Subject: two-wheel robot car chassis for a school coding set

Hello,

We supply the mechanical half of a coding set to a large maker of teaching kits. They reopen our price every year, so this has to be a cheap product that stays cheap. We need a two-wheel-drive robot car chassis, delivered as a kit, 30,000 a year.

Pupils put it together with a screwdriver and pliers; a teacher does any soldering. They then add their own controller and sensors, up to 0.5 kg, and want plenty of places to fix them. Teachers want the wiring and works visible from above. It runs indoors on hard floors and thin carpet, and up a ramp of 1 in 10 with the full load.

It runs on four AA cells (IEC LR6), with an on-off switch. The lesson software expects wheels that turn at 200 rpm, unloaded, at 6 V. The car should then make at least 0.6 m/s. Pupils count wheel travel with the school's slotted light sensor, which has a 5 mm gap and fixing holes 21.5 mm apart. One count per 12 mm of travel or finer will do.

Schools already hold spare wheels and drive units of the common hobby size, and these must interchange with yours. The wheel shaft is 5.4 mm round with flats 3.7 mm apart, 37 mm over both ends. Two M3 cross holes sit 17.5 mm apart, 20.3 mm behind the shaft.

Built cars go into storage trays with 240 x 175 x 75 mm clear, whichever way they were last driven. Without cells a car should weigh no more than 300 g.

We understand that you have machining, wire work, casting, presswork, plastics and rubber moulding, sheet cutting, printing and finishing, in house or from regular suppliers. You also buy motors, electrical items and hardware from catalogues.

Regards,
Purchasing

## Design

**Three points on the floor**

I start with the weight. The car may weigh 0.3 kg, four alkaline cells add about 0.09 kg and the load 0.5 kg, so about 0.9 kg or 9 N in all. The 1 in 10 ramp takes 0.9 N of push, and I allow another 0.3 N for rolling. Speed sets the wheel: 0.6 m/s at 200 rpm needs at least 57 mm diameter. I take 68 mm, which gives π × 0.068 × 200/60 = 0.71 m/s and still fits under 75 mm. The ramp then needs 1.2 N × 34 mm / 2 = 0.02 N m at each wheel.

Two driven wheels need a third support. A fixed skid is cheapest. With the load halfway back, though, the tail carries about 4 N, and at a friction of 0.3 the skid drags with 1.2 N. The ramp adds 0.9 N, and the two drives running at 0.03 N m push with only 2 × 0.03/0.034 = 1.8 N. So the tail gets a swivel caster, 110 mm behind the axle, with a 25 mm polypropylene roller and 14 mm of trail.

The cells lie side by side on top, centred 66 mm behind the axle. Stacked two by two they would reach 48.6 + 2 + 29 = 80 mm, too high for the tray. Behind the axle their weight also holds the tail down.

**A sheet that pupils can see through**

The deck is 3 mm clear PETG, cut by laser. Pressed steel would hide the wiring. Acrylic is cheaper but less tough: it may crack if the car falls off a desk, and the splinters cut. The laser needs no tool, and an extra hole costs only seconds, so I scatter 3 and 4.5 mm holes for boards and sensors. The nose spreads to about 150 mm and shields most of each tyre. With 5 N halfway between axle and caster the bending moment is 5 × 110/4 = 137 N mm. Across the holder's slots 74 mm of sheet remains, so the stress is 137/(74 × 3²/6) = 1.2 MPa, or some 4 MPa at a slot's end; PETG yields at about 50. The sag is 5 × 110³/(48 × 2,000 × 74 × 3³/12) = 0.4 mm. Stiffness and strength in use are no worry; a knock that starts a crack at a square-cornered opening is, so those corners must be rounded.

The drive units' cross holes run parallel to the axle, so they can't be screwed straight to a flat deck. I hang each unit between two T-shaped tabs cut from the same sheet. The tabs' heads rest on the deck, and two M3 x 30 screws clamp 3 + 18.5 + 3 mm. The tabs' holes are 3.6 mm, so the case can be pushed up against the deck before tightening. The upper nut sits 0.1 mm under the deck and can't turn; the lower has a lock nut. The screws have pan heads, because a countersunk one would wedge the tab apart.

**Forty-eight to one on two axes**

A size 130 brushed motor turns at about 9,600 rpm free at 6 V, so 200 rpm needs 48:1. With both motors stalled on these cells each gives about 3 mN m. At 55% efficiency that is 0.003 × 48 × 0.55 = 0.08 N m at the wheel.

The motor lies lengthwise to keep the unit narrow, so the first stage is a crown gear, 8:30. The crown turns on a steel pin 11.5 mm behind the wheel shaft. The train steps back and forth between pin and shaft, so the number of spur stages has to be odd if it is to end on the shaft. One stage would have to give 12.8:1, which with a ten-tooth pinion means a gear of 64 mm. Three stages fit: 10:36, 18:28 and 14:32. Each pair adds up to 46 teeth of module 0.5, so all share the 11.5 mm centres.

The last mesh carries most: 0.08 N m on an 8 mm radius is 10 N. Over 2.3 mm of face, with a form factor of 0.3, that is 10/(2.3 × 0.5 × 0.3) = 29 MPa at stall. Moulded plastic takes that: damp nylon, the weaker, yields at about 40 MPa. How long the teeth last at the 11 MPa of running is to be tested. I alternate acetal and nylon so that no gear meshes with its own material. The large gears are gated in wells 0.5 mm deep, which keeps the gate stubs off their neighbours.

I could buy complete gearmotors. At 60,000 a year I prefer to mould the case, gears and shaft and buy the motor, pin and screws, since I expect this to be the largest item in the yearly price talks. The tooling still has to be costed.

The case is moulded in clear ABS, at a higher price, because an opaque one would hide the gears. It carries the nylon shaft directly in its walls. With the wheels carrying everything, each takes (0.275 + 0.09 + 0.5) × 9.81/2 = 4.2 N. Where the flats begin, 16.75 mm from the wheel's middle, the shaft sees 4.2 × 16.75/10 mm³ = 7 MPa. Pulling a wheel off loads a C-shaped sleeve in the outer case half: about 40 N on 5.8 mm² is 7 MPa. The sleeve is open on one side to let the crown gear pass. A TPU strap holds the motor in the case's neck, so the motor can be changed without opening the gear case.

**Wheels, counting and caster**

The rim is moulded ABS with five hollow spokes. Its socket clears the shaft by 0.06 mm and narrow ribs do the gripping, so small errors in the shaft crush ribs instead of splitting the hub. The tyre is hollow natural rubber, stretched over the rim. It runs 1.5 mm from the outer tab.

A 26 mm disc with 20 slots sits on each inner shaft end and rises 1.4 mm into a cross-shaped opening in the deck. The sensor drops in from above. One count is π × 68/20 = 10.7 mm.

The caster's plate and fork are pressed from 1 mm steel with ball races formed in, and 14 loose 3 mm balls run between them. The plate's middle is dished by 2.4 mm. Flat, it would bring the fork up into the heads of the screws that hold the plate. Four 12 mm standoffs bring the deck level.

**Supply and wiring**

The holder is moulded polypropylene, with coiled contacts clinched under brass eyelets. Its leads leave through a 1.1 mm slot that pinches their 1.3 mm covering, then pass down through a deck window. The red one goes to a 3 A snap-in rocker switch; two stalled motors draw at most 2.4 A. Each motor has its own pair of leads, so a teacher can move them to a motor driver, and the pupils can then steer. Motor, switch, balls, pins, eyelets, lugs, standoffs, screws and nuts are bought.

**Building and mending**

Gearmotors, caster, holder and tyred wheels arrive as units. The tabs go through the deck, then the gearmotors with their discs, the long screws and nuts. Caster, holder and switch follow, then the soldering of the leads' free ends. The wheels go on last, because they cover the long screws' heads; for the same reason they come off first.

**Against the brief**

- Tray, 240 x 175 x 75 mm: met. Width is 158 and height 68 mm. The deck is 206 mm long, but after driving forward the roller trails past the tail and makes it 215.5 mm.
- 300 g without cells: not shown. The estimate of 275 g is only 8% under, without the fuse and cut-outs. A car with them has to be weighed, and more cut out of the deck if it is too heavy.
- 200 rpm: not met. 9,600/48 gives it only at the motor's free speed; what gear friction, the fuse and the cut-outs take off is to be tested. The motor must be ordered faster by that much, within the switch's 3 A at stall.
- 0.6 m/s: met by calculation if the wheels do reach 200 rpm. On the flat, 0.005 N m of the 0.08 at stall costs 6%, which leaves about 0.67 m/s.
- 0.5 kg, and the ramp: met by calculation, 0.02 N m needed against 0.03 running, with the load's centre no further back than halfway to the caster. Right over the caster it leaves only about 2 N on the driven wheels, which may then slip on the ramp. Rolling drag on carpet is to be tested.
- Places for boards and sensors: met, 43 holes beside the car's own.
- One count per 12 mm: met, 10.7 mm. Whether the sensor's beam reaches the slots, 3.2 to 6 mm below the deck's top, is to be tested. Its fixing holes are 21.5 mm apart, but the outer one lies over the gear case and can't take a nut, so one screw has to hold it until that hole is made smaller, for a short screw to grip the deck itself.
- Spare wheels and drive units: the given sizes are met; how the schools' own wheels clear the long screws' heads is to be tested.
- Wiring and works visible from above: partly. Motors, discs and the gears in their clear cases show through the deck, but the cell holder covers some of the leads. These must be led round the holder, up to the motors' tags just under its edge. A way down through the deck ahead of the holder, and a new place for the black leads' splice, have to be worked out.
- Four AA cells, switch: met, 4 × 1.5 = 6 V, and at most 2.4 A through a 3 A switch.
- Assembly by pupils: to be tested.
- Price: not costed; parts, labour and tooling have to be.

Some weak spots remain, and two of them could hurt pupils. There is no fuse: a stalled motor gets hot within minutes, and the switch is all that stops a short circuit, and only one beyond it. A flat self-resetting fuse must go at the holder's plus lug, and a thermal cut-out on each motor's can, in its red lead, since a fuse that carries the running current may sit out a stall. The fuse's rating and the heat at which the cut-outs open have to be tested, and all three cost some voltage. The cut-outs must open early enough to keep the deck, about 1.5 mm above the cans, below some 70 °C, where PETG begins to soften. Room for the fuse beside the cells, and what holds the cut-outs to the cans, have to be worked out. Half a kilo well ahead of the axle tips the car on its nose; the cells alone balance it only to 0.09 × 66/0.5 = 12 mm. The deck must be marked with how far forward and, for the ramp, how far back a load may sit, and the buyer asked whether that suits. The shaft wears its plastic bearings; the buyer must name a life, and a drive be run that long. Backing at full torque under load may bring the tyre within an estimated 0.4 mm of the tab, which needs a test. A fall off a desk may still crack the PETG deck or a tab, and splinters cut, so both must pass a drop test.

**Hot motors, splinters and slow wheels**

The model that follows doesn't have the fuse, the cut-outs, the faster motors, the leads' way round the holder, the rounded corners, the smaller sensor holes or the load marks yet. All of them hold up the car's release, and so does the drop test.

design.py (build123d, millimetres) builds the pieces and their assembly, and ends with product, the parts list, where each made piece names the folder of its shop programs. Its other words: bodies: what moves as one, the first standing still; joins: how the copies of a body hold; joints: a tree, each at 0 in the pose drawn; holds_by: the pair that keeps a setting, or hand, or load; couples: gears, screws, belts and cables; rolls: how it runs on the floor; cables: drawn only; order: each copy with the way it comes from, and how far; show: about six seconds of the product at work; set: formed after fitting; along: threaded on before the wire is fixed; yearly: how many are made in a year; spec: the ratings, loads, sizes and flows of such a product; drives: what moves each axis; tools: tool points with their payload. Part 1 of 2:

FILE: design.py
"""Two-wheel robot car chassis: a clear deck on two 48:1 gearmotors and a swivel caster, with a holder for four AA cells.

x runs along the axle to the right wheel, y to the nose, z up; the origin is on the floor under the middle of the axle.
"""
from math import acos, asin, atan2, cos, degrees, hypot, pi, radians, sin, tan

from build123d import *


SIDES = (-1, 1)  # left, right
DRAFT, BORE_DRAFT, LEAD_IN, SMALL_LEAD_IN = 0.7, 0.55, 0.4, 0.3
ON_BASE = (Align.CENTER, Align.CENTER, Align.MIN)
UNDER_TOP = (Align.CENTER, Align.CENTER, Align.MAX)

# Fasteners
M3, M3_CLEAR = 3, 3.2
SUNK_HEAD_D, SUNK_SEAT_D = 5.5, 6.3  # ISO 7046
PAN_HEAD_D, PAN_HEAD_H = 5.6, 2.4  # ISO 7045
NUT_AF, NUT_H = 5.5, 2.4  # ISO 4032
LONG_SCREW, SHORT_SCREW, HOLDER_SCREW = 30, 6, 8
STANDOFF_AF, STANDOFF_L = 5, 12

# Tyre: z along the axle, from its middle plane
TYRE_R, TYRE_W, TYRE_WALL, SHOULDER_R = 34, 26, 2.1, 1
TREAD_DEPTH, TREAD_ROWS, BLOCK_L, TREAD_STAGGER = 0.5, 24, 6.2, 1.5
TREAD_BLOCKS = ((7.4, 11.8, 0, 0), (3.7, 6.2, 0.5, 0), (0.6, 2.6, 1.3, 0.7))  # from, to across; sweep at each of these edges
BEAD_W, TYRE_STRETCH = 4, 0.4  # the beads are moulded under the rim's seat and stretched over it
LIP_RELIEF = 0.3  # the side wall meets the flange at its edge only

# Rim: z as for the tyre, outward
RIM_R, RIM_W, FLANGE_T = 26.5, 23, 1.2
SEAT_R = 25.4
BARREL_R, BARREL_MOUTH_R, LEDGE_R, LEDGE_Z = 23.7, 24.1, 22, 7.6
MOUTH_CHAMFER = 1  # on the barrel's inboard mouth, which runs past the long screws' heads
SPOKES, SPOKE_TIP_W, VALLEY_R, VALLEY_FILLET = 5, 5.2, 11, 3
SPOKE_TOP, SPOKE_BACK, SPOKE_DRAFT, SPOKE_SKIN = 10, 6, 3, 1.6
POCKET_R, POCKET_TIP_W, POCKET_VALLEY_R = (8.8, 22.8), 3, 9.4
DISH_R, DISH_DEPTH, CAP_R = 7.6, 2.2, 4.8
DIMPLE_AT, DIMPLE_D, DIMPLE_DEPTH = 15, 1.6, 0.4
HUB_D, HUB_CORE_D, SOCKET_DEPTH = 8.4, 3.3, 7.5
GUSSET_T, GUSSET_FOOT, GUSSET_R = 1.4, -6, 18
WHEEL_X = 66
WHEEL_TURN = {-1: 35, 1: 50}

# Gear case: x from the output shaft toward the nose, z outward along the shaft from the parting
CASE_FRONT, CASE_BACK, CASE_H, CASE_W, CASE_WALL, CASE_CORNER, CASE_EDGE = 11.3, -26.8, 23.2, 18.5, 1.4, 5, 0.5
NECK_END, NECK_R, NECK_W = -37, 11.4, 17.7
LUG_L, LUG_W, LUG_T, LUG_HOLE = 5, 5, 2.6, 2.8
MOUNT_X, MOUNT_PITCH, MOUNT_HOLE = -20.3, 17.5, 3.1  # the TT gearmotor's mounting holes
BLOCK_FRONT, BLOCK_Y, BLOCK_CORNER = -17.6, 5.6, 2.5  # corner blocks round the screws
CASE_SCREW_AT, CASE_SCREW_D, CASE_SCREW_L = (-24.2, 8.3), 1.7, 12
CASE_SCREW_PILOT, CASE_SCREW_CLEAR, CASE_SCREW_WELL, CASE_SCREW_SEAT = 1.35, 1.9, 3.5, 6.5
PEG_AT, PEG_D, PEG_L, PEG_BOSS_D, PEG_PLAY = (8.1, 8.4), 1.5, 2, 3.4, 0.2  # pegs locate the halves
LOCATOR_D, LOCATOR_H = 4.2, 1.8
HOOK_X, HOOK_W, HOOK_POST, HOOK_LIP, HOOK_T, HOOK_RAMP = -31.7, 4.4, 1.2, 1.2, 1, 1.6
THRUST_D, POST_D, SPIGOT_D, SPIGOT_H = 9, 4.6, 4, 0.8
SLEEVE_D, SLEEVE_GAP = 8.2, 45  # takes the shaft's outward thrust; open by this angle each way for the crown gear
BACKING_L, BACKING_T = 8, 0.9  # a rib behind the crown gear's mesh
CASE_X = 39.25

# Gear train, 48:1: teeth and profile shift, then the faces along z
MODULE, PRESSURE_ANGLE, BACKLASH, ROOT_FILLET = 0.5, 20, 0.08, 0.12
FULL_TOOTH, STUB_TOOTH = (1, 1.25), (0.8, 1.5)  # addendum and dedendum, in modules
MOTOR_PINION, CROWN_TEETH = (8, 0.6), 30
CROWN_PINION, SECOND_WHEEL = (10, 0.35), (36, -0.35)
SECOND_PINION, THIRD_WHEEL = (18, 0.4), (28, -0.4)
THIRD_PINION, OUTPUT_WHEEL = (14, 0.2), (32, -0.2)
PIN_X = -MODULE * (THIRD_PINION[0] + OUTPUT_WHEEL[0]) / 2
END_PLAY, RUNNING_PLAY, GEAR_PLAY, PRESS, PIN_PRESS = 0.1, 0.2, 0.15, 0.04, 0.03
THRUST_Z = -7.6
OUTPUT_Z = (THRUST_Z + END_PLAY, -5.2)
THIRD_Z = (THRUST_Z + END_PLAY, -4.8, -3)
SECOND_Z = (OUTPUT_Z[1] + END_PLAY, -1.4, 0.9)
PILOT_DEPTH, PILOT_PLAY = 0.6, 0.4  # the second gear's recess centres it on the case's sleeve until the shaft goes in
CROWN_Z = (THIRD_Z[2] + END_PLAY, 1.5, 2.85, 4.2)
CROWN_R, CROWN_BOSS_R, CROWN_TOOTH_R, CROWN_TIP_Z, CROWN_PLAY = 8.4, 3.6, (7.2, 8.3), 1.65, 0.05  # contact ratio 1.1 to 1.3 with all play taken up
PIN_D, PIN_L, PIN_L_TOLERANCE, PIN_GEAR_BORE = 2, 18, 0.5, 2.1  # ISO 2338 pin, and the bore of the gears on it
PIN_FOOT, PIN_PLAY, PIN_END_PLAY = -8.4, 0.06, 0.2  # the press stops with the pin's free end at PIN_FOOT; the outer socket takes the length's tolerance
GATE_WELL = (2, 0.5)  # sinks a gate's stub below the face
OUTPUT_GATE_R, THIRD_GATE_R, SECOND_GATE_R, CROWN_GATE_R = 5.7, 4.5, 6.3, 2.7
PINION_L, PINION_FROM = 5, 4.2
SHAFT_D, SHAFT_AF, SHAFT_L, FLATS_FROM, SHAFT_CORE_D = 5.4, 3.7, 37, 10, 1.9  # the TT gearmotor's double-D shaft
GEAR_SEAT_D, GEAR_SEAT_AF = 7.6, 5.8
JOURNAL_D = 6.5  # carries the second gear, and ends in the thrust shoulder
SOCKET_PLAY, RIB_W, RIB_PITCH, RIB_PRESS, RIB_SETBACK = 0.06, 0.3, 2, 0.06, 3  # crush ribs alone grip the shaft: a wheel goes on with about 40 N

# Motor, size 130 (FA-130 outline): z along its shaft from the front face, flats toward y
MOTOR_D, MOTOR_AF, CAN_L, CAN_T, MOTOR_L, MOTOR_PLAY = 20.1, 15.1, 19.5, 0.6, 25, 0.2
NOSE_D, NOSE_L, NOSE_PLAY, TAIL_D, TAIL_L, CAP_EDGE, CAP_WALL = 6.15, 1.6, 0.1, 10, 2, 2.2, 1.3
ROTOR_SHAFT_D, ROTOR_SHAFT_Z, BUSH_D, JOURNAL_PLAY = 2, (-27.6, 9.5), 4, 0.06
KNURL_D, KNURL_RIDGES, KNURL_W = 2.16, 6, 0.15  # on the shaft's end, under the pinion
CAP_NOTCH_W, CAP_NOTCH_DEPTH = 3, 0.8
ROTOR_R, STACK_Z, POLES, POLE_W, SHOE_T, SHOE_GAP = 6.4, (-14, -5), 3, 2, 1, 2
COIL_R, COIL_T, COLLAR_D = (2.4, 4.7), 1.4, 3.4
MAGNET_R, MAGNET_W, MAGNET_Z = 6.8, 11, (-15.5, -3.5)
COMMUTATOR_D, COMMUTATOR_Z = 3.6, (-23.6, -17)
BRUSH_Z, BRUSH_W, BRUSH_T, TAG_X, TAG_TIP, TAG_HOLE = -21.2, 2, 0.3, 6.6, -10.3, 1
STRAP_T, STRAP_W, STRAP_RING, STRAP_WAIST, STRAP_BAR, STRAP_BEND, STRAP_EYE = 0.8, 11, 14.5, 8, 2.4, 3.5, (5, 6)
STRAP_STRETCH = 0.3  # moulded this much short at the cap and again at the hooks, so that it pulls the motor home
STRAP_END, STRAP_TIP = CASE_BACK - MOTOR_L + STRAP_STRETCH, HOOK_X + STRAP_BAR

DISC_D, DISC_T, DISC_SLOTS, DISC_SLOT_R, DISC_SLOT = 26, 3, 20, 10, (2.8, 1.3)

# Deck: places are (x, y) on the right half
SHEET_T, SLOT_PLAY = 3, 0.3
DECK_W, NOSE_Y, TAIL_Y, TAIL_R, TAIL_CORNER, NECK_FILLET, TIP_FILLET = 100, 79, -127, 120, 12, 3, 1
BUMPER_CURVE = ((38, 74), (64, 61.5), (75, 45))
OPENING_Y, OPENING_D = 50, 18
BUMPER_SLOT_W, NOSE_SLOT_Y, NOSE_SLOT_L = 3.2, 66, 65
SWEPT_SLOT_AT, SWEPT_SLOT_L, SWEPT_SLOT_ANGLE = (50.5, 58), 33.5, 30
WINDOW, WINDOW_PITCH, FRONT_WINDOWS_AT, REAR_WINDOWS_AT = (4.2, 7.8), 7.7, (33.5, 45), (41, -82)
CROSS_LONG, CROSS_WIDE, FORK_HOLE_PITCH = (6, 20.5), (14.5, 6.5), 21.5
HOLDER_SLOT_X, HOLDER_SLOT = 19.5, (13, 4)
SMALL_HOLE, LARGE_HOLE = 3, 4.5
SMALL_HOLES = ((7, 74.5), (25, 61), (47.5, 67), (53.5, 63.5), (59.5, 59.5), (53.5, 50), (42, 36), (40, 30.5), (25, 25),
               (46, -39), (46, -44.5), (46, -55), (46, -68.5), (45, -113), (20, -110), (27, -120), (7, -122))
CENTRE_HOLES = (15, 0, -14)
LARGE_HOLES = ((33.5, 18), (14.5, -29), (37.5, -60))

# T-tab: y up from the deck's top
TAB_STEM, TAB_HEAD, TAB_CORNER, TAB_SLOT_TRAVEL = (10.5, 28.5), (15.5, 5.5), 1.2, 1
TAB_HOLE = 3.6  # the screws float, so that the gear case is pushed up against any deck from 2.65 to 3.35 thick

# Caster: x toward the roller, z from the top of the plate
CASTER_Y, CASTER_HOLES, CASTER_HOLE_D, PLATE, PLATE_CORNER, STEEL_T = -110, (23, 29), 3.6, (32, 38), 4.5, 1
PLATE_DISH, PLATE_DISH_R, PLATE_WAIST, PLATE_WAIST_R, PLATE_BLEND = 2.4, (10.6, 14), 1.8, 22, 8
BALL_D, BALLS, RACE_R, RACE_HALF_W, RACE_SLOPE, RACE_BEND, RACE_PLAY = 3, 14, 7, 2, 25, 2.1, 0.02  # greased and unhardened, for about 2 N a ball
HORN_R, HORN_EDGE, SKIRT_DEPTH, FORK_W, FORK_WAIST_X, FORK_WAIST_R = 12.5, 2.5, 5, 19, 9, 6
TRAIL, EYE_R, LEG_SWEEP_FROM, LEG_SWEEP_R = 14, 4.2, -6, 22
RIVET_D, RIVET_SHOULDER_D, RIVET_HEAD, RIVET_TAIL, PUNCH_PLAY = 4, 5, (8, 1.5), (6.6, 1.2), 0.15  # the shoulder gives the swivel its play
CUP_D, CUP_FLAT_R, CUP_T, CUP_SLOPE, SWIVEL_PLAY = 11, 4, 0.8, 30, 0.25
AXLE_D, AXLE_HEAD, AXLE_CURL_D = 4.5, (7, 1.5), 6
AXLE_TAIL_D, AXLE_BORE, AXLE_BORE_DEPTH = 3.6, 2.6, 0.8  # a hollow tail rolls over with about 2 kN, onto a shoulder that keeps the legs apart
ROLLER_R, ROLLER_W, ROLLER_CROWN, ROLLER_RIM_R, ROLLER_WEB, ROLLER_HUB_D, ROLLER_PLAY = 12.5, 13, 0.7, 10, 2.4, 8, 0.3

# Holder for four AA cells (IEC LR6, 14.5 x 50.5): z from its underside
HOLDER_Y, HOLDER_L, HOLDER_H, FLOOR_T, SIDE_T, END_T, END_CORNER = -66, 58, 16, 2, 1.25, 1.5, 6
CELL_D, BAY_PITCH, DIVIDER_T = 14.5, 15.6, 0.9
DIVIDER_LOW, DIVIDER_HIGH, DIVIDER_RAMP = 8.5, 14.5, (11.5, 24)
FINGER_GAP, WING_ANGLE, WING_SLANT, LEAD_GAP, LINK_GAP, LINK_SILL = 14, 30, 25, 1.8, 1, 11
WING_WINDOW = 3
LEAD_GRIP = 1.1  # the way out pinches the leads and takes a pull off their solder
RECESS_AT, RECESS = (-2.5, 6), (7, 7.5, 0.6)
EYELET_D, EYELET_T, EYELET_FLANGE, EYELET_ROLL, EYELET_LIP, EYELET_PETALS, EYELET_SPLIT = 4, 0.3, 5.4, 6.2, 0.4, 6, 0.4
WIRE_D, SPRING_R, SPRING_TURNS, SPRING_L = 0.5, (3.2, 2.3), 5, 10  # free; a cell presses it to between 3.8 and 5.1 mm, with about 4 N
SPRING_EYE_R, SPRING_EYE_ARC = 2.3, 270
END_SPRING_R, END_SPRING_TURNS = (3.4, 3.1), 4  # 3 to 4 N; its eyelet and the anvil pass through its tip
LUG_RING_D, LUG_TAIL, LUG_EYE, LUG_ANGLE = 7, (8.1, 2.4), 1.1, 45  # the leads' lugs point into the bays' corners, clear of the cells
BAYS = [(k - 1.5) * BAY_PITCH for k in range(4)]
HOLDER_W = 2 * (BAYS[-1] + SIDE_T) + CELL_D
CELL_Z = FLOOR_T + CELL_D / 2
END_Y = HOLDER_L / 2 - END_T

# Rocker switch, KCD11: z from the deck's top. Its arms catch only once it is sunk to its bezel, so it doesn't stand on the deck
SWITCH_Y, SWITCH_OPENING, SWITCH_BODY, SWITCH_BEZEL = -27, (9, 13.5), (8.6, 13.2, 10), (10.5, 15, 1.8)
ARM_W, ARM_T, ARM_Z, ARM_ROOM, ARM_BARB, ARM_RAMP = 3.6, 0.5, (-8.6, -1.8), 1.2, 0.4, 0.6
ROCKER, ROCKER_HOLLOW, ROCKER_THROW = (7, 10.4), (2.2, 12), 24  # width and length; height and radius of its hollow top
ROCKER_PIVOT_Z, ROCKER_PIVOT_D, ROCKER_KEEL = 0.4, 1.2, 1
TERMINAL, TERMINALS_Y, TERMINAL_HOLE = (2.8, 0.5, 5), (-4.6, 0), 1.4
LEAD_D = 1.3
LEAD_LANES = ((-38, 9.5), (-39.6, 10.8))  # y where a motor's lead lies under the strap, and how far its loop swings out

# Heights and places that follow
AXLE_Z = TYRE_R
DECK_Z = AXLE_Z + CASE_H / 2
DECK_TOP = DECK_Z + SHEET_T
CASTER_Z = DECK_Z - STANDOFF_L
SHOULDER_Z = SECOND_Z[2] - PILOT_DEPTH + END_PLAY
PIN_SOCKET_Z = PIN_FOOT + PIN_L + PIN_L_TOLERANCE + PIN_END_PLAY
MOUNT_Z = (AXLE_Z + MOUNT_PITCH / 2, AXLE_Z - MOUNT_PITCH / 2)
INNER_TAB_X, OUTER_TAB_X = CASE_X - CASE_W / 2 - SHEET_T, CASE_X + CASE_W / 2
DISC_X = CASE_X - SHAFT_L / 2
SOCKET_FLOOR = CASE_X + SHAFT_L / 2 - WHEEL_X
HUB_END = SOCKET_FLOOR - SOCKET_DEPTH
RACE_APEX = RACE_HALF_W * tan(radians(RACE_SLOPE))
RACE_DEPTH = RACE_APEX - RACE_BEND * (1 / cos(radians(RACE_SLOPE)) - 1)
BALL_Z = -PLATE_DISH - STEEL_T + RACE_DEPTH - BALL_D / 2 - RACE_PLAY / 2
FORK_TOP = BALL_Z - BALL_D / 2 + RACE_DEPTH - RACE_PLAY / 2
CUP_TOP = FORK_TOP - STEEL_T - SWIVEL_PLAY
ROLLER_Z = ROLLER_R - CASTER_Z
ROLLER_HUB_END = FORK_W / 2 - STEEL_T - ROLLER_PLAY
THIRD_RATIO = -OUTPUT_WHEEL[0] / THIRD_PINION[0]
SECOND_RATIO = -THIRD_WHEEL[0] / SECOND_PINION[0]
CROWN_RATIO = -SECOND_WHEEL[0] / CROWN_PINION[0]
ROTOR_RATIO = CROWN_TEETH / MOTOR_PINION[0]


def polar(radius, angle):
    return radius * cos(angle), radius * sin(angle)


def both_sides(*places):
    return [(side * x, y) for x, y in places for side in SIDES]


def above_and_below(x, y):
    return (x, y), (x, -y)


def level(z):
    return Plane.XY.offset(z)


def flatted(diameter, across_flats, z=0):
    """A circle with two flats toward y."""
    with BuildSketch(level(z)) as section:
        Circle(diameter / 2)
        Rectangle(2 * diameter, across_flats, mode=Mode.INTERSECT)
    return section.sketch


# ---------------------------------------------------------------- deck and tabs

def make_deck():
    half, bumper_y = DECK_W / 2, BUMPER_CURVE[-1][1]
    corner_y = TAIL_Y + TAIL_R - (TAIL_R**2 - half**2) ** 0.5
    with BuildPart() as deck:
        with BuildSketch() as plan:
            with BuildLine():
                start, heading = (0, NOSE_Y), (1, 0)
                for end in BUMPER_CURVE:
                    arc = TangentArc(start, end, tangent=heading)
                    start, heading = end, arc % 1
                Polyline(start, (half, bumper_y), (half, corner_y))
                TangentArc((0, TAIL_Y), (half, corner_y), tangent=(1, 0))
                mirror(about=Plane.YZ)
            make_face()
            flanks = plan.vertices().filter_by(lambda v: abs(abs(v.X) - half) < 0.01).group_by(Axis.Y)
            fillet(flanks[0], TAIL_CORNER)
            fillet(plan.vertices().filter_by(lambda v: abs(abs(v.X) - half) < 0.01).group_by(Axis.Y)[-1], NECK_FILLET)
            fillet(plan.vertices().sort_by(lambda v: abs(v.X))[-2:], TIP_FILLET)
        extrude(amount=SHEET_T)

        with BuildSketch():  # bumper: sensor opening, slots and windows
            with Locations((0, OPENING_Y)):
                Circle(OPENING_D / 2)
            with Locations((0, NOSE_SLOT_Y)):
                SlotOverall(NOSE_SLOT_L, BUMPER_SLOT_W)
            for side, place in zip(SIDES, both_sides(SWEPT_SLOT_AT)):
                with Locations(place):
                    SlotOverall(SWEPT_SLOT_L, BUMPER_SLOT_W, rotation=-side * SWEPT_SLOT_ANGLE)
            with Locations(*both_sides(FRONT_WINDOWS_AT)), GridLocations(WINDOW_PITCH, 0, 3, 1):
                Rectangle(*WINDOW)
        extrude(amount=SHEET_T, mode=Mode.SUBTRACT)

        with BuildSketch():  # drives: crosses for the discs and their optical forks, slots and notches for the tabs
            with Locations(*both_sides((DISC_X + DISC_T / 2, 0))):
                Rectangle(*CROSS_LONG)
                Rectangle(*CROSS_WIDE)
                with GridLocations(FORK_HOLE_PITCH, 0, 2, 1):
                    Circle(SMALL_HOLE / 2)
            with Locations(*both_sides((INNER_TAB_X + SHEET_T / 2, MOUNT_X), (OUTER_TAB_X + SHEET_T / 2, MOUNT_X))):
                Rectangle(SHEET_T + SLOT_PLAY, TAB_STEM[0] + SLOT_PLAY)
        extrude(amount=SHEET_T, mode=Mode.SUBTRACT)

        with BuildSketch():  # tail: switch, holder, lead windows and caster
            with Locations((0, SWITCH_Y)):
                Rectangle(*SWITCH_OPENING)
            with Locations(*both_sides((HOLDER_SLOT_X, HOLDER_Y))):
                SlotOverall(*HOLDER_SLOT)
            with Locations(*both_sides(REAR_WINDOWS_AT)), GridLocations(0, WINDOW_PITCH, 1, 3):
                Rectangle(*WINDOW, rotation=90)
            with Locations((0, CASTER_Y)), GridLocations(CASTER_HOLES[1], CASTER_HOLES[0], 2, 2):
                Circle(M3_CLEAR / 2)
        extrude(amount=SHEET_T, mode=Mode.SUBTRACT)

        with Locations(*both_sides(*SMALL_HOLES), *[(0, y) for y in CENTRE_HOLES]):  # for the owner's boards and sensors
            Hole(SMALL_HOLE / 2)
        with Locations(*both_sides(*LARGE_HOLES)):
            Hole(LARGE_HOLE / 2)
    return deck.part


def make_tab():
    upper, lower = (z - DECK_TOP for z in MOUNT_Z)
    with BuildPart() as tab:
        with BuildSketch() as outline:
            Rectangle(*TAB_HEAD, align=(Align.CENTER, Align.MIN))
            Rectangle(*TAB_STEM, align=(Align.CENTER, Align.MAX))
            rows = outline.vertices().group_by(Axis.Y)
            fillet(rows[0] + rows[-1], TAB_CORNER)
            with Locations((0, upper)):
                SlotCenterToCenter(TAB_SLOT_TRAVEL, TAB_HOLE, rotation=90, mode=Mode.SUBTRACT)
            with Locations((0, lower)):
                Circle(TAB_HOLE / 2, mode=Mode.SUBTRACT)
        extrude(amount=SHEET_T)
    return tab.part


# ---------------------------------------------------------------- wheel

def crush_ribs(z):
    """Narrow lands in the socket's wall: two on each flat and one on each round side."""
    with BuildSketch(level(z)) as ribs:
        with GridLocations(RIB_PITCH, 0, 2, 1):
            Rectangle(RIB_W, SHAFT_AF + LEAD_IN)
        Rectangle(SHAFT_D + LEAD_IN, RIB_W)
        add(flatted(SHAFT_D - RIB_PRESS, SHAFT_AF - RIB_PRESS), mode=Mode.SUBTRACT)
    return ribs.sketch


def make_tyre():
    base_r, side = TYRE_R - TREAD_DEPTH, TYRE_W / 2
    inner_r, bore_r, bead = base_r - TYRE_WALL, SEAT_R - TYRE_STRETCH, RIM_W / 2 - FLANGE_T
    with BuildPart() as row:  # one row of tread blocks; the two halves are staggered
        with BuildSketch(Plane.YZ.offset(inner_r + TYRE_WALL / 2)):
            for way in SIDES:
                for near, far, near_sweep, far_sweep in TREAD_BLOCKS:
                    corners = [(TREAD_STAGGER - sweep + end * BLOCK_L / 2, z)
                               for z, sweep, end in ((near, near_sweep, -1), (near, near_sweep, 1), (far, far_sweep, 1), (far, far_sweep, -1))]
                    Polygon(*[(-way * along, way * z) for along, z in reversed(corners)], align=None)
        extrude(amount=TYRE_WALL)
        Cylinder(TYRE_R, TYRE_W, rotation=(0, 0, 180), mode=Mode.INTERSECT)
    with BuildPart() as tyre:
        with BuildSketch(Plane.XZ) as section:
            half = [(base_r, side), (base_r - 2 * SHOULDER_R, side), (RIM_R, RIM_W / 2), (RIM_R + LIP_RELIEF, bead), (bore_r, bead),
                    (bore_r, bead - BEAD_W), (RIM_R + SHOULDER_R, bead - BEAD_W / 2), (inner_r, side - TYRE_WALL)]
            Polygon(*half, *[(r, -z) for r, z in reversed(half)], align=None)
            fillet(section.vertices().group_by(Axis.X)[-1], SHOULDER_R)
            fillet(section.vertices().filter_by(lambda v: abs(v.X - inner_r) < 0.01), SHOULDER_R)
        revolve(axis=Axis.Z)
        with PolarLocations(0, TREAD_ROWS):
            add(row.part)
    return tyre.part


def star(tip_r, tip_w, valley_r):
    with BuildSketch(level(SPOKE_BACK)) as outline:
        half = tip_w / 2 / tip_r
        Polygon(*[polar(r, 2 * pi * k / SPOKES + turn) for k in range(SPOKES) for r, turn in ((tip_r, -half), (tip_r, half), (valley_r, pi / SPOKES))], align=None)
        fillet(outline.vertices().filter_by(lambda v: hypot(v.X, v.Y) < tip_r - 1), VALLEY_FILLET)
    return outline.sketch


def make_rim():
    edge, bead, ease = RIM_W / 2, RIM_W / 2 - FLANGE_T, 0.1
    dish_z, pocket_top = SPOKE_TOP - DISH_DEPTH, SPOKE_TOP - SPOKE_SKIN
    with BuildPart() as gussets:
        with BuildSketch(level(pocket_top)), PolarLocations((HUB_CORE_D + GUSSET_R) / 2, SPOKES):
            Rectangle(GUSSET_R, GUSSET_T)
        extrude(amount=GUSSET_FOOT - pocket_top, taper=DRAFT)
        with Locations((0, 0, GUSSET_FOOT)):
            Cone(HUB_D / 2, GUSSET_R, pocket_top - GUSSET_FOOT, align=ON_BASE, rotation=(0, 0, 180), mode=Mode.INTERSECT)
    with BuildPart() as pocket:  # the spokes are hollow behind
        extrude(star(POCKET_R[1], POCKET_TIP_W, POCKET_VALLEY_R), pocket_top - SPOKE_BACK, taper=SPOKE_DRAFT)
        with BuildSketch(level(SPOKE_BACK)):
            Circle(POCKET_R[0])
        extrude(amount=pocket_top - SPOKE_BACK, taper=-SPOKE_DRAFT, mode=Mode.SUBTRACT)
    with BuildPart() as rim:
        extrude(star((BARREL_MOUTH_R + SEAT_R) / 2, SPOKE_TIP_W, VALLEY_R), SPOKE_TOP - SPOKE_BACK, taper=SPOKE_DRAFT)
        with BuildSketch(Plane.XZ):  # barrel with a flange at each side
            Polygon((BARREL_MOUTH_R + MOUTH_CHAMFER, -edge), (RIM_R, -edge), (RIM_R, -bead - ease), (SEAT_R, -bead), (SEAT_R, bead), (RIM_R, bead + ease),
                    (RIM_R, edge), (BARREL_MOUTH_R + LEAD_IN, edge), (BARREL_MOUTH_R, edge - LEAD_IN), (BARREL_R, LEDGE_Z), (LEDGE_R + ease, LEDGE_Z),
                    (LEDGE_R, SPOKE_BACK), (BARREL_R, SPOKE_BACK), (BARREL_MOUTH_R, MOUTH_CHAMFER - edge), align=None)
        revolve(axis=Axis.Z)
        add(pocket.part, mode=Mode.SUBTRACT)
        with BuildSketch(level(HUB_END)):
            Circle(HUB_D / 2)
        extrude(amount=SPOKE_BACK - HUB_END, taper=-DRAFT)
        add(gussets.part)
        with BuildSketch(Plane.XZ):  # dish round the hub cap
            Polygon((CAP_R, dish_z), (DISH_R - 2 * LEAD_IN, dish_z), (DISH_R, SPOKE_TOP), (CAP_R - 2 * LEAD_IN, SPOKE_TOP),
                    (CAP_R - ease, SPOKE_TOP - LEAD_IN), align=None)
        revolve(axis=Axis.Z, mode=Mode.SUBTRACT)
        with Locations((0, 0, SPOKE_TOP)), PolarLocations(DIMPLE_AT, SPOKES):
            Hole(DIMPLE_D / 2, DIMPLE_DEPTH)
        extrude(flatted(SHAFT_D + SOCKET_PLAY, SHAFT_AF + SOCKET_PLAY, HUB_END), SOCKET_DEPTH, mode=Mode.SUBTRACT)  # takes the TT shaft
        chamfer(rim.faces().sort_by(Axis.Z)[0].inner_wires()[0].edges(), LEAD_IN)
        extrude(crush_ribs(SOCKET_FLOOR), RIB_SETBACK - SOCKET_DEPTH)
        with BuildSketch(level(SOCKET_FLOOR)):  # cores the hub out
            Circle(HUB_CORE_D / 2)
        extrude(amount=dish_z - SOCKET_FLOOR, taper=DRAFT, mode=Mode.SUBTRACT)
    return rim.part


def make_encoder_disc():
    with BuildPart() as disc:
        with BuildSketch():
            Circle(DISC_D / 2)
            with PolarLocations(DISC_SLOT_R, DISC_SLOTS):
                Rectangle(*DISC_SLOT, mode=Mode.SUBTRACT)
        extrude(amount=DISC_T)
        extrude(flatted(SHAFT_D + SOCKET_PLAY, SHAFT_AF + SOCKET_PLAY), DISC_T, mode=Mode.SUBTRACT)  # takes the TT shaft
        bore = disc.faces().sort_by(Axis.Z)[-1].inner_wires().sort_by_distance((0, 0, DISC_T))[0]
        chamfer(bore.edges(), LEAD_IN)
        extrude(crush_ribs(0), DISC_T - LEAD_IN)
    return disc.part


# ---------------------------------------------------------------- gear case

def gear_room():
    """The outline of the room for the gears, at the parting."""
    with BuildSketch() as room:
        with Locations(((CASE_FRONT + CASE_BACK) / 2, 0)):
            Rectangle(CASE_FRONT - CASE_BACK - 2 * CASE_WALL, CASE_H - 2 * CASE_WALL)
        fillet(room.vertices().group_by(Axis.X)[-1], CASE_CORNER - CASE_WALL)
        with Locations(*above_and_below(CASE_BACK, CASE_H)):
            RectangleRounded(2 * (BLOCK_FRONT - CASE_BACK), 2 * (CASE_H - BLOCK_Y), BLOCK_CORNER, mode=Mode.SUBTRACT)
    return room.sketch


def case_half():
    """What both halves share, open toward -z."""
    top, neck_top, lip_z = CASE_W / 2, NECK_W / 2, NECK_W / 2 + STRAP_T + END_PLAY
    with BuildPart() as neck:
        with BuildSketch(Plane.YZ.offset(NECK_END)):
            Circle(NECK_R)
            Rectangle(CASE_H, neck_top, align=(Align.CENTER, Align.MIN), mode=Mode.INTERSECT)
        extrude(amount=CASE_BACK + CASE_WALL / 2 - NECK_END)
        split(bisect_by=Plane((NECK_END, 0, 0), z_dir=(cos(radians(DRAFT)), 0, -sin(radians(DRAFT)))))
    with BuildPart() as seat:  # takes a size 130 motor
        with BuildSketch(Plane.YZ.offset(NECK_END)):
            add(flatted(MOTOR_D + MOTOR_PLAY, MOTOR_AF + MOTOR_PLAY))
        extrude(amount=CASE_BACK + CASE_WALL - NECK_END)
        split(bisect_by=Plane((CASE_BACK, 0, MOTOR_AF / 2 - CAN_T), z_dir=(cos(radians(DRAFT)), 0, sin(radians(DRAFT)))), keep=Keep.BOTTOM)
    with BuildPart() as room:
        extrude(gear_room(), top - CASE_WALL, taper=DRAFT)
        fillet(room.edges().group_by(Axis.Z)[-1], CASE_EDGE)
    with BuildPart() as half:
        with BuildSketch() as plan:
            with Locations(((CASE_FRONT + CASE_BACK) / 2, 0)):
                Rectangle(CASE_FRONT - CASE_BACK, CASE_H)
            fillet(plan.vertices().group_by(Axis.X)[-1], CASE_CORNER)
        extrude(amount=top, taper=DRAFT)
        fillet(half.edges().group_by(Axis.Z)[-1].filter_by(lambda e: e.center().X > CASE_BACK + 1), CASE_EDGE)
        add(neck.part)
        add(room.part, mode=Mode.SUBTRACT)
        add(seat.part, mode=Mode.SUBTRACT)
        with BuildSketch(Plane.YZ.offset(NECK_END)):  # the seat's lead-in
            add(flatted(MOTOR_D + MOTOR_PLAY + 2 * LEAD_IN, MOTOR_AF + MOTOR_PLAY + 2 * LEAD_IN))
        extrude(amount=2 * LEAD_IN, taper=45, mode=Mode.SUBTRACT)
        with Locations(Location((CASE_BACK, 0, 0), (0, -90, 0))):  # centres the motor by its nose
            CounterSinkHole((NOSE_D + NOSE_PLAY) / 2, (NOSE_D + NOSE_PLAY) / 2 + LEAD_IN, 2 * CASE_WALL, counter_sink_angle=90)
        with BuildSketch(), Locations(*above_and_below(*PEG_AT)):
            Circle(PEG_BOSS_D / 2)
        extrude(amount=top - CASE_WALL, taper=-DRAFT)
        with BuildSketch() as lug:
            with Locations((CASE_FRONT + (LUG_L - CASE_WALL / 2) / 2, 0)):
                Rectangle(LUG_L + CASE_WALL / 2, LUG_W)
            fillet(lug.vertices().group_by(Axis.X)[-1], 1)
            with Locations((CASE_FRONT + LUG_L / 2, 0)):
                Circle(LUG_HOLE / 2, mode=Mode.SUBTRACT)
        extrude(amount=LUG_T / 2)
        with BuildSketch(Plane.XZ):  # the strap's hook, with a ramp behind and a window under its lip
            back = HOOK_X - HOOK_POST
            Polygon((back - HOOK_RAMP, neck_top), (HOOK_X, neck_top), (HOOK_X, lip_z), (HOOK_X + HOOK_LIP, lip_z),
                    (HOOK_X + HOOK_LIP, lip_z + HOOK_T), (back, lip_z + HOOK_T), align=None)
        extrude(amount=HOOK_W / 2, both=True)
        with Locations((HOOK_X + HOOK_LIP / 2, 0, 0)):
            Box(HOOK_LIP, HOOK_W, lip_z, align=ON_BASE, mode=Mode.SUBTRACT)
        with BuildSketch(level(top)), Locations(*above_and_below(MOUNT_X, MOUNT_PITCH / 2)):
            Circle(MOUNT_HOLE / 2)
        extrude(amount=-top, taper=-DRAFT, mode=Mode.SUBTRACT)
    return half.part


def make_outer_case():
    top, floor = CASE_W / 2, CASE_W / 2 - CASE_WALL
    post_z, sleeve_z = CROWN_Z[3] + CROWN_PLAY, SHOULDER_Z + END_PLAY
    with BuildPart() as case:
        add(case_half())
        with BuildSketch(level(top)), Locations((PIN_X, 0)):
            Circle(LOCATOR_D / 2)
        extrude(amount=LOCATOR_H, taper=2 * DRAFT)
        with BuildSketch(level(post_z)), Locations((PIN_X, 0)):  # the post carries the pin; its rib keeps the crown gear in mesh
            Circle(POST_D / 2)
            Rectangle(BACKING_L, BACKING_T, align=(Align.MAX, Align.CENTER))
        extrude(amount=floor - post_z, taper=-DRAFT)
        with Locations(Location((PIN_X, 0, post_z), (180, 0, 0))):
            socket_r = (PIN_D - PIN_PRESS) / 2
            CounterSinkHole(socket_r, socket_r + SMALL_LEAD_IN, PIN_SOCKET_Z - post_z, counter_sink_angle=90)
        with BuildSketch(level(sleeve_z)):  # the shaft's shoulder bears on the sleeve's end
            Circle(SLEEVE_D / 2)
            Polygon((0, 0), *[polar(SLEEVE_D, radians(180 + way * SLEEVE_GAP)) for way in SIDES], align=None, mode=Mode.SUBTRACT)
        extrude(amount=floor - sleeve_z, taper=-DRAFT)
        Hole((SHAFT_D + GEAR_PLAY) / 2)
        with BuildSketch(level(floor)):
            Circle((SHAFT_D + GEAR_PLAY) / 2)
        extrude(amount=-floor, taper=-BORE_DRAFT, mode=Mode.SUBTRACT)
        with Locations(*above_and_below(*PEG_AT)):
            Cylinder(PEG_D / 2, PEG_L, align=UNDER_TOP)
        chamfer(case.edges().group_by(Axis.Z)[0], SMALL_LEAD_IN)
        with Locations((0, 0, top)), Locations(*above_and_below(*CASE_SCREW_AT)):
            CounterBoreHole(CASE_SCREW_CLEAR / 2, CASE_SCREW_WELL / 2, top - CASE_SCREW_SEAT)
    return case.part


def make_inner_case():
    top, floor, spigot_z = CASE_W / 2, CASE_W / 2 - CASE_WALL, -THRUST_Z - SPIGOT_H
    with BuildPart() as case:
        add(case_half())
        with BuildSketch(level(-THRUST_Z)):  # takes the shaft's inward thrust
            Circle(THRUST_D / 2)
        extrude(amount=floor + THRUST_Z)
        with BuildSketch(level(spigot_z)), Locations((PIN_X, 0)):  # carries the pin's free end, and reaches into the third gear
            Circle(SPIGOT_D / 2)
        extrude(amount=floor - spigot_z, taper=-DRAFT)
        with Locations(Location((PIN_X, 0, spigot_z), (180, 0, 0))):
            socket_r = (PIN_D + PIN_PLAY) / 2
            CounterSinkHole(socket_r, socket_r + LEAD_IN / 2, PIN_END_PLAY - PIN_FOOT - spigot_z, counter_sink_angle=90)
        Hole((SHAFT_D + GEAR_PLAY) / 2)
        with Locations(*above_and_below(*PEG_AT)):
            Cylinder((PEG_D + PEG_PLAY) / 2, PEG_L + LEAD_IN, align=ON_BASE, mode=Mode.SUBTRACT)
        with BuildSketch(level(PEG_L + LEAD_IN)), Locations(*above_and_below(*PEG_AT)):
            Circle(PEG_D / 2)
        extrude(amount=top, taper=DRAFT, mode=Mode.SUBTRACT)
        with Locations(*above_and_below(*CASE_SCREW_AT)):
            Hole(CASE_SCREW_PILOT / 2)
    return case.part


def make_strap():
    end, inside, tip = STRAP_END, NECK_W / 2, STRAP_TIP
    waist = (end + STRAP_BEND + STRAP_BAR, HOOK_X - STRAP_EYE[0] - STRAP_BAR)
    with BuildPart() as strap:
        with BuildSketch(Plane.XZ):
            with Locations((tip, 0)):
                RectangleRounded(2 * (tip - end + STRAP_T), 2 * (inside + STRAP_T), STRAP_BEND + STRAP_T)
                RectangleRounded(2 * (tip - end), 2 * inside, STRAP_BEND, mode=Mode.SUBTRACT)
        extrude(amount=STRAP_RING / 2, both=True)
        with BuildSketch() as plan:  # a ring round the motor's tail, a loop at each end, a waist between
            edge = [(end - 2 * STRAP_T, STRAP_RING / 2), (end + STRAP_T, STRAP_RING / 2), (waist[0] - STRAP_BAR, STRAP_WAIST / 2),
                    (waist[1], STRAP_WAIST / 2), (waist[1] + STRAP_BAR, STRAP_W / 2), (tip, STRAP_W / 2)]
            Polygon(*[(x, -y) for x, y in edge], *reversed(edge), align=None)
            fillet(plan.vertices().group_by(Axis.X)[-1], 1)
            with Locations((HOOK_X - STRAP_STRETCH - STRAP_EYE[0] / 2, 0)):
                Rectangle(*STRAP_EYE, mode=Mode.SUBTRACT)
        extrude(amount=CASE_W, both=True, mode=Mode.INTERSECT)
        with Locations((end, 0, 0)):
            Cylinder((TAIL_D + RUNNING_PLAY) / 2, 4 * STRAP_T, rotation=(0, 90, 0), mode=Mode.SUBTRACT)
    return strap.part


# ---------------------------------------------------------------- gears

def half_tooth(gear, radius):
    """Half the angle that an involute tooth takes at a radius."""
    teeth, shift = gear
    pressure = radians(PRESSURE_ANGLE)
    roll = acos(min(MODULE * teeth / 2 * cos(pressure) / radius, 1))
    return (pi / 2 + 2 * shift * tan(pressure) - BACKLASH / MODULE / 2) / teeth + tan(pressure) - pressure - tan(roll) + roll


def gear_outline(gear, z, gap_on_x=False, depth=FULL_TOOTH):
    teeth, shift = gear
    pitch_r = MODULE * teeth / 2
    tip, root = pitch_r + MODULE * (depth[0] + shift), pitch_r - MODULE * (depth[1] - shift)
    foot = max(root, pitch_r * cos(radians(PRESSURE_ANGLE)))
    with BuildSketch() as tooth:
        with BuildLine():
            flank = ThreePointArc(*[polar(r, half_tooth(gear, r)) for r in (foot, (foot + tip) / 2, tip)])
            Line(polar(root - MODULE / 2, half_tooth(gear, foot)), flank @ 0)
            mirror(about=Plane.XZ)
            for r, half in ((tip, half_tooth(gear, tip)), (root - MODULE / 2, half_tooth(gear, foot))):
                Line(polar(r, half), polar(r, -half))
        make_face()
    with BuildSketch(level(z)) as outline:
        Circle(root)
        with PolarLocations(0, teeth, start_angle=gap_on_x * 180 / teeth):
            add(tooth.sketch)
        fillet(outline.vertices().filter_by(lambda v: hypot(v.X, v.Y) < root + 0.01 and abs(v.Y) > 0.01), ROOT_FILLET)
    return outline.sketch


def crown_tooth_section(radius):
    """At each radius a crown tooth is the rack that the motor pinion rolls on there."""
    rolling_r = radius / ROTOR_RATIO
    slope = tan(acos(MODULE * MOTOR_PINION[0] / 2 * cos(radians(PRESSURE_ANGLE)) / rolling_r))
    half_w = rolling_r * (pi / MOTOR_PINION[0] - half_tooth(MOTOR_PINION, rolling_r)) - BACKLASH / 2
    with BuildSketch(Plane.YZ.offset(radius)) as section:
        Polygon(*[(way * (half_w + (z - rolling_r) * slope), z)
                  for way, z in ((-1, CROWN_TIP_Z), (1, CROWN_TIP_Z), (1, CROWN_Z[2]), (-1, CROWN_Z[2]))], align=None)
    return section.sketch


def gate_well(radius, z):
    with BuildPart() as well:
        with BuildSketch(level(z)), Locations((radius, 0)):
            Circle(GATE_WELL[0] / 2)
        extrude(amount=-GATE_WELL[1], taper=10)
    return well.part


def make_motor_pinion():
    with BuildPart() as pinion:
        extrude(gear_outline(MOTOR_PINION, 0, depth=STUB_TOOTH), PINION_L)
        Hole((ROTOR_SHAFT_D - PRESS) / 2)
        chamfer(pinion.edges().filter_by(GeomType.CIRCLE).filter_by(lambda e: e.is_closed).sort_by(Axis.Z)[0], LEAD_IN / 2)
    return pinion.part


def make_crown_gear():
    end, boss, face, back = CROWN_Z
    with BuildPart() as tooth:
        loft([crown_tooth_section(r) for r in CROWN_TOOTH_R], ruled=True)
    with BuildPart() as gear:
        with BuildSketch(Plane.XZ):
            Polygon((0, boss), (CROWN_BOSS_R, boss), (CROWN_BOSS_R, face), (CROWN_R, face), (CROWN_R, back), (0, back), align=None)
        revolve(axis=Axis.Z)
        extrude(gear_outline(CROWN_PINION, end, gap_on_x=True), boss - end)
        with PolarLocations(0, CROWN_TEETH, start_angle=180 / CROWN_TEETH):
            add(tooth.part)
        Hole(PIN_GEAR_BORE / 2)
        add(gate_well(CROWN_GATE_R, back), mode=Mode.SUBTRACT)
    return gear.part


def compound_gear(pinion, wheel, faces, bore, gate_r):
    with BuildPart() as gear:
        extrude(gear_outline(pinion, faces[0], gap_on_x=True), faces[1] - faces[0])
        extrude(gear_outline(wheel, faces[1]), faces[2] - faces[1])
        Hole(bore / 2)
        add(gate_well(gate_r, faces[2]), mode=Mode.SUBTRACT)
    return gear.part


def bore_mouths(gear, bore):
    return gear.edges().filter_by(GeomType.CIRCLE).filter_by(lambda e: e.is_closed and abs(2 * e.radius - bore) < 0.01)


def make_second_gear():
    bore = JOURNAL_D + GEAR_PLAY
    with BuildPart() as gear:
        add(compound_gear(SECOND_PINION, SECOND_WHEEL, SECOND_Z, bore, SECOND_GATE_R))
        with Locations((0, 0, SECOND_Z[2])):
            Hole((SLEEVE_D + PILOT_PLAY) / 2, PILOT_DEPTH)
        chamfer(bore_mouths(gear, bore), LEAD_IN / 2)
    return gear.part


def make_third_gear():
    with BuildPart() as gear:
        add(compound_gear(THIRD_PINION, THIRD_WHEEL, THIRD_Z, PIN_GEAR_BORE, THIRD_GATE_R))
        with Locations((0, 0, THIRD_Z[0])):
            Cylinder((SPIGOT_D + 2 * GEAR_PLAY) / 2, SPIGOT_H, align=ON_BASE, mode=Mode.SUBTRACT)
        chamfer(bore_mouths(gear, PIN_GEAR_BORE), LEAD_IN / 2)
    return gear.part


def make_output_gear():
    with BuildPart() as gear:
        extrude(gear_outline(OUTPUT_WHEEL, OUTPUT_Z[0]), OUTPUT_Z[1] - OUTPUT_Z[0])
        extrude(flatted(GEAR_SEAT_D - PRESS, GEAR_SEAT_AF - PRESS, OUTPUT_Z[0]), OUTPUT_Z[1] - OUTPUT_Z[0], mode=Mode.SUBTRACT)
        chamfer(gear.faces().sort_by(Axis.Z)[-1].inner_wires()[0].edges(), SMALL_LEAD_IN)
        add(gate_well(OUTPUT_GATE_R, OUTPUT_Z[1]), mode=Mode.SUBTRACT)
    return gear.part


def make_output_shaft():
    end = SHAFT_L / 2
    with BuildPart() as shaft:
        extrude(flatted(SHAFT_D, SHAFT_AF), end, both=True)
        chamfer(shaft.edges().group_by(Axis.Z)[0] + shaft.edges().group_by(Axis.Z)[-1], SMALL_LEAD_IN)
        Cylinder(SHAFT_D / 2, 2 * FLATS_FROM)
        extrude(flatted(GEAR_SEAT_D, GEAR_SEAT_AF, OUTPUT_Z[0]), OUTPUT_Z[1] - OUTPUT_Z[0])
        with Locations((0, 0, OUTPUT_Z[1])):
            Cylinder(JOURNAL_D / 2, SHOULDER_Z - OUTPUT_Z[1], align=ON_BASE)
        for way in SIDES:  # cored from both ends
            with BuildSketch(level(way * end)):
                Circle(SHAFT_CORE_D / 2)
            extrude(amount=-way * end, taper=DRAFT, mode=Mode.SUBTRACT)
    return shaft.part


# ---------------------------------------------------------------- motor (bought)

def make_motor_can():
    with BuildPart() as can:
        extrude(flatted(MOTOR_D, MOTOR_AF), -CAN_L)
        fillet(can.edges().group_by(Axis.Z)[-1], CAN_T)
        extrude(flatted(MOTOR_D - 2 * CAN_T, MOTOR_AF - 2 * CAN_T, -CAN_L), CAN_L - CAN_T, mode=Mode.SUBTRACT)
        Cylinder(NOSE_D / 2, NOSE_L, align=ON_BASE)
        Hole(BUSH_D / 2)
        with Locations((0, 0, -CAN_L)), PolarLocations(MOTOR_D / 2 - CAP_NOTCH_DEPTH / 2 - END_PLAY, 2):  # tabs bent onto the cap
            Box(CAP_NOTCH_DEPTH, CAP_NOTCH_W - 1, 2 * CAN_T, align=UNDER_TOP)
    return can.part


def make_motor_bush():
    with BuildPart() as bush:
        with Locations((0, 0, -CAN_T)):
            Cylinder(BUSH_D / 2, NOSE_L + CAN_T, align=ON_BASE)
        Hole((ROTOR_SHAFT_D + JOURNAL_PLAY) / 2)
    return bush.part


def make_motor_magnet():
    with BuildPart() as magnet:
        with BuildSketch(level(MAGNET_Z[0])):
            Circle(MOTOR_D / 2 - CAN_T)
            Circle(MAGNET_R, mode=Mode.SUBTRACT)
            Rectangle(MOTOR_D, MAGNET_W, align=(Align.MIN, Align.CENTER), mode=Mode.INTERSECT)
        extrude(amount=MAGNET_Z[1] - MAGNET_Z[0])
    return magnet.part


def make_motor_brush():
    """A leaf that lies on the commutator and ends outside as a solder tag."""
    leaf_x, knee_y = COMMUTATOR_D / 2 + BRUSH_T / 2, -COMMUTATOR_D
    with BuildPart() as brush:
        with BuildSketch(level(-BRUSH_W / 2)):
            with BuildLine():
                FilletPolyline((leaf_x, leaf_x), (leaf_x, knee_y), (TAG_X, knee_y), (TAG_X, TAG_TIP), radius=2 * BRUSH_T)
                offset(amount=BRUSH_T / 2, kind=Kind.ARC)
            make_face()
        extrude(amount=BRUSH_W)
        with Locations((TAG_X, TAG_TIP + TAG_HOLE, 0)):
            Cylinder(TAG_HOLE / 2, 2 * BRUSH_T, rotation=(0, 90, 0), mode=Mode.SUBTRACT)
    return brush.part


BRUSH_PLACES = [Location((0, 0, BRUSH_Z), (0, turn, 0)) for turn in (0, 180)]


def make_motor_cap():
    brush = make_motor_brush()
    with BuildPart() as cap:
        extrude(flatted(MOTOR_D, MOTOR_AF, -MOTOR_L), MOTOR_L - CAN_L)
        fillet(cap.edges().group_by(Axis.Z)[0], CAP_EDGE)
        extrude(flatted(MOTOR_D - 3 * CAP_WALL, MOTOR_AF - 3 * CAP_WALL, CAP_WALL - MOTOR_L), MOTOR_L, mode=Mode.SUBTRACT)
        with Locations((0, 0, -MOTOR_L)):
            Cylinder(TAIL_D / 2, TAIL_L, align=UNDER_TOP)
        Hole((ROTOR_SHAFT_D + JOURNAL_PLAY) / 2, MOTOR_L + TAIL_L)
        with Locations((0, 0, -CAN_L)), PolarLocations(MOTOR_D / 2 - END_PLAY, 2):
            Box(2 * CAP_NOTCH_DEPTH, CAP_NOTCH_W, MOTOR_L, align=UNDER_TOP, mode=Mode.SUBTRACT)
        with Locations(*BRUSH_PLACES):
            add(brush, mode=Mode.SUBTRACT)
    return cap.part

def make_motor_rotor():
    with BuildPart() as rotor:
        with BuildSketch(level(STACK_Z[0])):  # three laminated poles
            Circle(ROTOR_R)
            Circle(ROTOR_R - SHOE_T, mode=Mode.SUBTRACT)
            with PolarLocations(ROTOR_R, POLES, start_angle=180 / POLES):
                Rectangle(4 * SHOE_T, SHOE_GAP, mode=Mode.SUBTRACT)
            with PolarLocations(0, POLES):
                Rectangle(ROTOR_R - SHOE_T / 2, POLE_W, align=(Align.MIN, Align.CENTER))
            Circle(COLLAR_D / 2)
        extrude(amount=STACK_Z[1] - STACK_Z[0])
        with Locations((0, 0, ROTOR_SHAFT_Z[0])):
            Cylinder(ROTOR_SHAFT_D / 2, ROTOR_SHAFT_Z[1] - ROTOR_SHAFT_Z[0], align=ON_BASE)
        with Locations((0, 0, STACK_Z[1])):  # thrust collar behind the bush
            Cylinder(COLLAR_D / 2, -STACK_Z[1] - CAN_T - END_PLAY, align=ON_BASE)
        with BuildSketch(level(PINION_FROM + LEAD_IN)), PolarLocations(0, KNURL_RIDGES):
            Rectangle(KNURL_D / 2, KNURL_W, align=(Align.MIN, Align.CENTER))
        extrude(amount=PINION_L - 2 * LEAD_IN)
    return rotor.part


def make_motor_coil():
    stack = STACK_Z[1] - STACK_Z[0]
    with BuildPart() as coil:
        with BuildSketch(Plane.YZ.offset(COIL_R[0])), Locations((0, sum(STACK_Z) / 2)):
            RectangleRounded(POLE_W + 2 * COIL_T, stack + 2 * COIL_T, COIL_T)
            Rectangle(POLE_W, stack, mode=Mode.SUBTRACT)
        extrude(amount=COIL_R[1] - COIL_R[0])
    return coil.part


def make_commutator():
    with BuildPart() as commutator:
        with BuildSketch(level(COMMUTATOR_Z[0])):
            Circle(COMMUTATOR_D / 2)
            Circle(ROTOR_SHAFT_D / 2, mode=Mode.SUBTRACT)
            with PolarLocations(COMMUTATOR_D / 2, POLES):
                Rectangle(2 * BRUSH_T, BRUSH_T, mode=Mode.SUBTRACT)
        extrude(amount=COMMUTATOR_Z[1] - COMMUTATOR_Z[0])
    return commutator.part


# ---------------------------------------------------------------- caster

def pressed_section(points, thickness=STEEL_T):
    """The section of a round pressing, from points (r, z) on its middle line."""
    with BuildSketch(Plane.XZ) as section:
        with BuildLine():
            FilletPolyline(*points, radius=RACE_BEND)
            offset(amount=thickness / 2, kind=Kind.ARC)
        make_face()
        Rectangle(points[-1][0], 4 * PLATE[1], align=(Align.MIN, Align.CENTER), mode=Mode.INTERSECT)
    return section.sketch


def race_line(z, way):
    return [(0, z), (RACE_R - RACE_HALF_W, z), (RACE_R, z + way * RACE_APEX), (RACE_R + RACE_HALF_W, z)]


def plate_form():
    """The dished sheet that the caster plate is trimmed from."""
    flat, low = -STEEL_T / 2, -STEEL_T / 2 - PLATE_DISH
    with BuildPart() as form:
        revolve(pressed_section([*race_line(low, 1), (PLATE_DISH_R[0], low), (PLATE_DISH_R[1], flat), (PLATE[1], flat)]), Axis.Z)
    return form.part


def make_caster_plate():
    with BuildPart() as plate:
        add(plate_form())
        with BuildSketch() as plan:  # the short sides are drawn in between the holes
            RectangleRounded(*PLATE, PLATE_CORNER)
            with Locations(*above_and_below(0, PLATE[1] / 2 - PLATE_WAIST + PLATE_WAIST_R)):
                Circle(PLATE_WAIST_R, mode=Mode.SUBTRACT)
            fillet(plan.vertices().filter_by(lambda v: abs(v.X) < PLATE[0] / 2 - PLATE_CORNER - 1), PLATE_BLEND)
        extrude(amount=2 * PLATE_DISH, both=True, mode=Mode.INTERSECT)
        Hole((RIVET_D + PUNCH_PLAY) / 2)
        with GridLocations(*CASTER_HOLES, 2, 2):
            Hole(CASTER_HOLE_D / 2)
    return plate.part


def horn_plan(inset, front, z):
    """The fork from above: round behind the swivel, drawn in to two parallel legs."""
    reach = hypot(FORK_WAIST_X, FORK_W / 2)
    tangent = atan2(FORK_W / 2, FORK_WAIST_X) + acos(HORN_R / reach)
    radius, half = HORN_R - inset, FORK_W / 2 - inset
    x, y = polar(radius, tangent)
    waist_x = x + (y - half) * tan(tangent)
    with BuildSketch(level(z)) as plan:
        with BuildLine():
            ThreePointArc((x, y), (-radius, 0), (x, -y))
            for way in SIDES:
                FilletPolyline((x, way * y), (waist_x, way * half), (front, way * half), radius=FORK_WAIST_R + inset)
            Line((front, half), (front, -half))
        make_face()
    return plan.sketch


def horn_form(front, depth):
    """The drawn shell that the caster fork is trimmed from."""
    def top_edges(part):
        return part.edges().group_by(Axis.Z)[-1].filter_by(lambda e: e.center().X < front - 0.01)

    race_r = RACE_R + RACE_HALF_W + STEEL_T * 0.75
    with BuildPart() as room:
        extrude(horn_plan(STEEL_T, front, FORK_TOP - depth), depth - STEEL_T, dir=(0, 0, 1))
        fillet(top_edges(room), HORN_EDGE - STEEL_T)
    with BuildPart() as horn:
        extrude(horn_plan(0, front, FORK_TOP - depth), depth, dir=(0, 0, 1))
        fillet(top_edges(horn), HORN_EDGE)
        add(room.part, mode=Mode.SUBTRACT)
        with Locations((0, 0, FORK_TOP)):
            Cylinder(race_r, STEEL_T, align=UNDER_TOP, mode=Mode.SUBTRACT)
        middle = FORK_TOP - STEEL_T / 2
        revolve(pressed_section([*race_line(middle, -1), (race_r, middle)]), Axis.Z)
    return horn.part


AXLE_HOLES = ((1, AXLE_D + PUNCH_PLAY), (-1, AXLE_TAIL_D + PUNCH_PLAY))


def make_caster_fork():
    front, skirt_z, over = TRAIL + EYE_R, FORK_TOP - SKIRT_DEPTH, FORK_TOP + STEEL_T
    with BuildPart() as fork:
        add(horn_form(front + STEEL_T, FORK_TOP - ROLLER_Z + EYE_R + STEEL_T))
        with BuildSketch(Plane.XZ):  # the skirt sweeps down into the legs
            with BuildLine():
                eye = CenterArc((TRAIL, ROLLER_Z), EYE_R, 0, -150)
                RadiusArc((LEG_SWEEP_FROM, skirt_z), eye @ 1, LEG_SWEEP_R)
                Polyline((LEG_SWEEP_FROM, skirt_z), (-2 * HORN_R, skirt_z), (-2 * HORN_R, over), (front, over), eye @ 0)
            make_face()
        extrude(amount=2 * HORN_R, both=True, mode=Mode.INTERSECT)
        for side, diameter in AXLE_HOLES:
            with Locations(Location((TRAIL, side * FORK_W / 2, ROLLER_Z), (-side * 90, 0, 0))):
                Hole(diameter / 2, 2 * STEEL_T)
        Hole((RIVET_SHOULDER_D + PUNCH_PLAY) / 2)
    return fork.part


def cup_form(radius):
    """The dished sheet that the retaining cup is trimmed from."""
    middle = CUP_TOP - CUP_T / 2
    with BuildPart() as form:
        line = [(0, middle), (CUP_FLAT_R, middle), (CUP_FLAT_R + 2 * radius, middle - 2 * radius * tan(radians(CUP_SLOPE)))]
        revolve(pressed_section(line, CUP_T), Axis.Z)
        Cylinder(radius, 4 * PLATE[1], mode=Mode.INTERSECT)
    return form.part


def make_retaining_cup():
    with BuildPart() as cup:
        add(cup_form(CUP_D / 2))
        Hole((RIVET_SHOULDER_D + PUNCH_PLAY) / 2)
    return cup.part


def rivet(steps, head, tail=None):
    """A rivet along z with its head under z = 0; steps are (diameter, length), tail is the end as upset."""
    with BuildPart() as pin:
        Cylinder(head[0] / 2, head[1], align=UNDER_TOP)
        fillet(pin.edges().group_by(Axis.Z)[0], head[1] * 0.8)
        z = 0
        for diameter, length in [*steps, tail] if tail else steps:
            with Locations((0, 0, z)):
                Cylinder(diameter / 2, length, align=ON_BASE)
            z += length
        if tail:
            fillet(pin.edges().group_by(Axis.Z)[-1], tail[1] * 0.7)
    return pin.part


SWIVEL_STEPS = ((RIVET_SHOULDER_D, -PLATE_DISH - STEEL_T - CUP_TOP + CUP_T), (RIVET_D, STEEL_T))
AXLE_STEPS = ((AXLE_D, FORK_W - STEEL_T), (AXLE_TAIL_D, STEEL_T))


def make_swivel_rivet():
    return rivet(SWIVEL_STEPS, RIVET_HEAD, RIVET_TAIL)


def make_roller_axle():
    """A shouldered semi-tubular rivet, as rolled over on the fork's far leg."""
    curl_r, wall = (AXLE_CURL_D - AXLE_BORE) / 4, (AXLE_TAIL_D - AXLE_BORE) / 2
    with BuildPart() as axle:
        add(rivet(AXLE_STEPS, AXLE_HEAD))
        with Locations((0, 0, FORK_W)):
            Hole(AXLE_BORE / 2, AXLE_BORE_DEPTH)
        with BuildSketch(Plane.XZ), Locations((AXLE_CURL_D / 2 - curl_r, FORK_W)):
            Circle(curl_r)
            Circle(curl_r - wall, mode=Mode.SUBTRACT)
            Rectangle(AXLE_CURL_D, AXLE_CURL_D, align=(Align.CENTER, Align.MIN), mode=Mode.INTERSECT)
        revolve(axis=Axis.Z)
    return axle.part
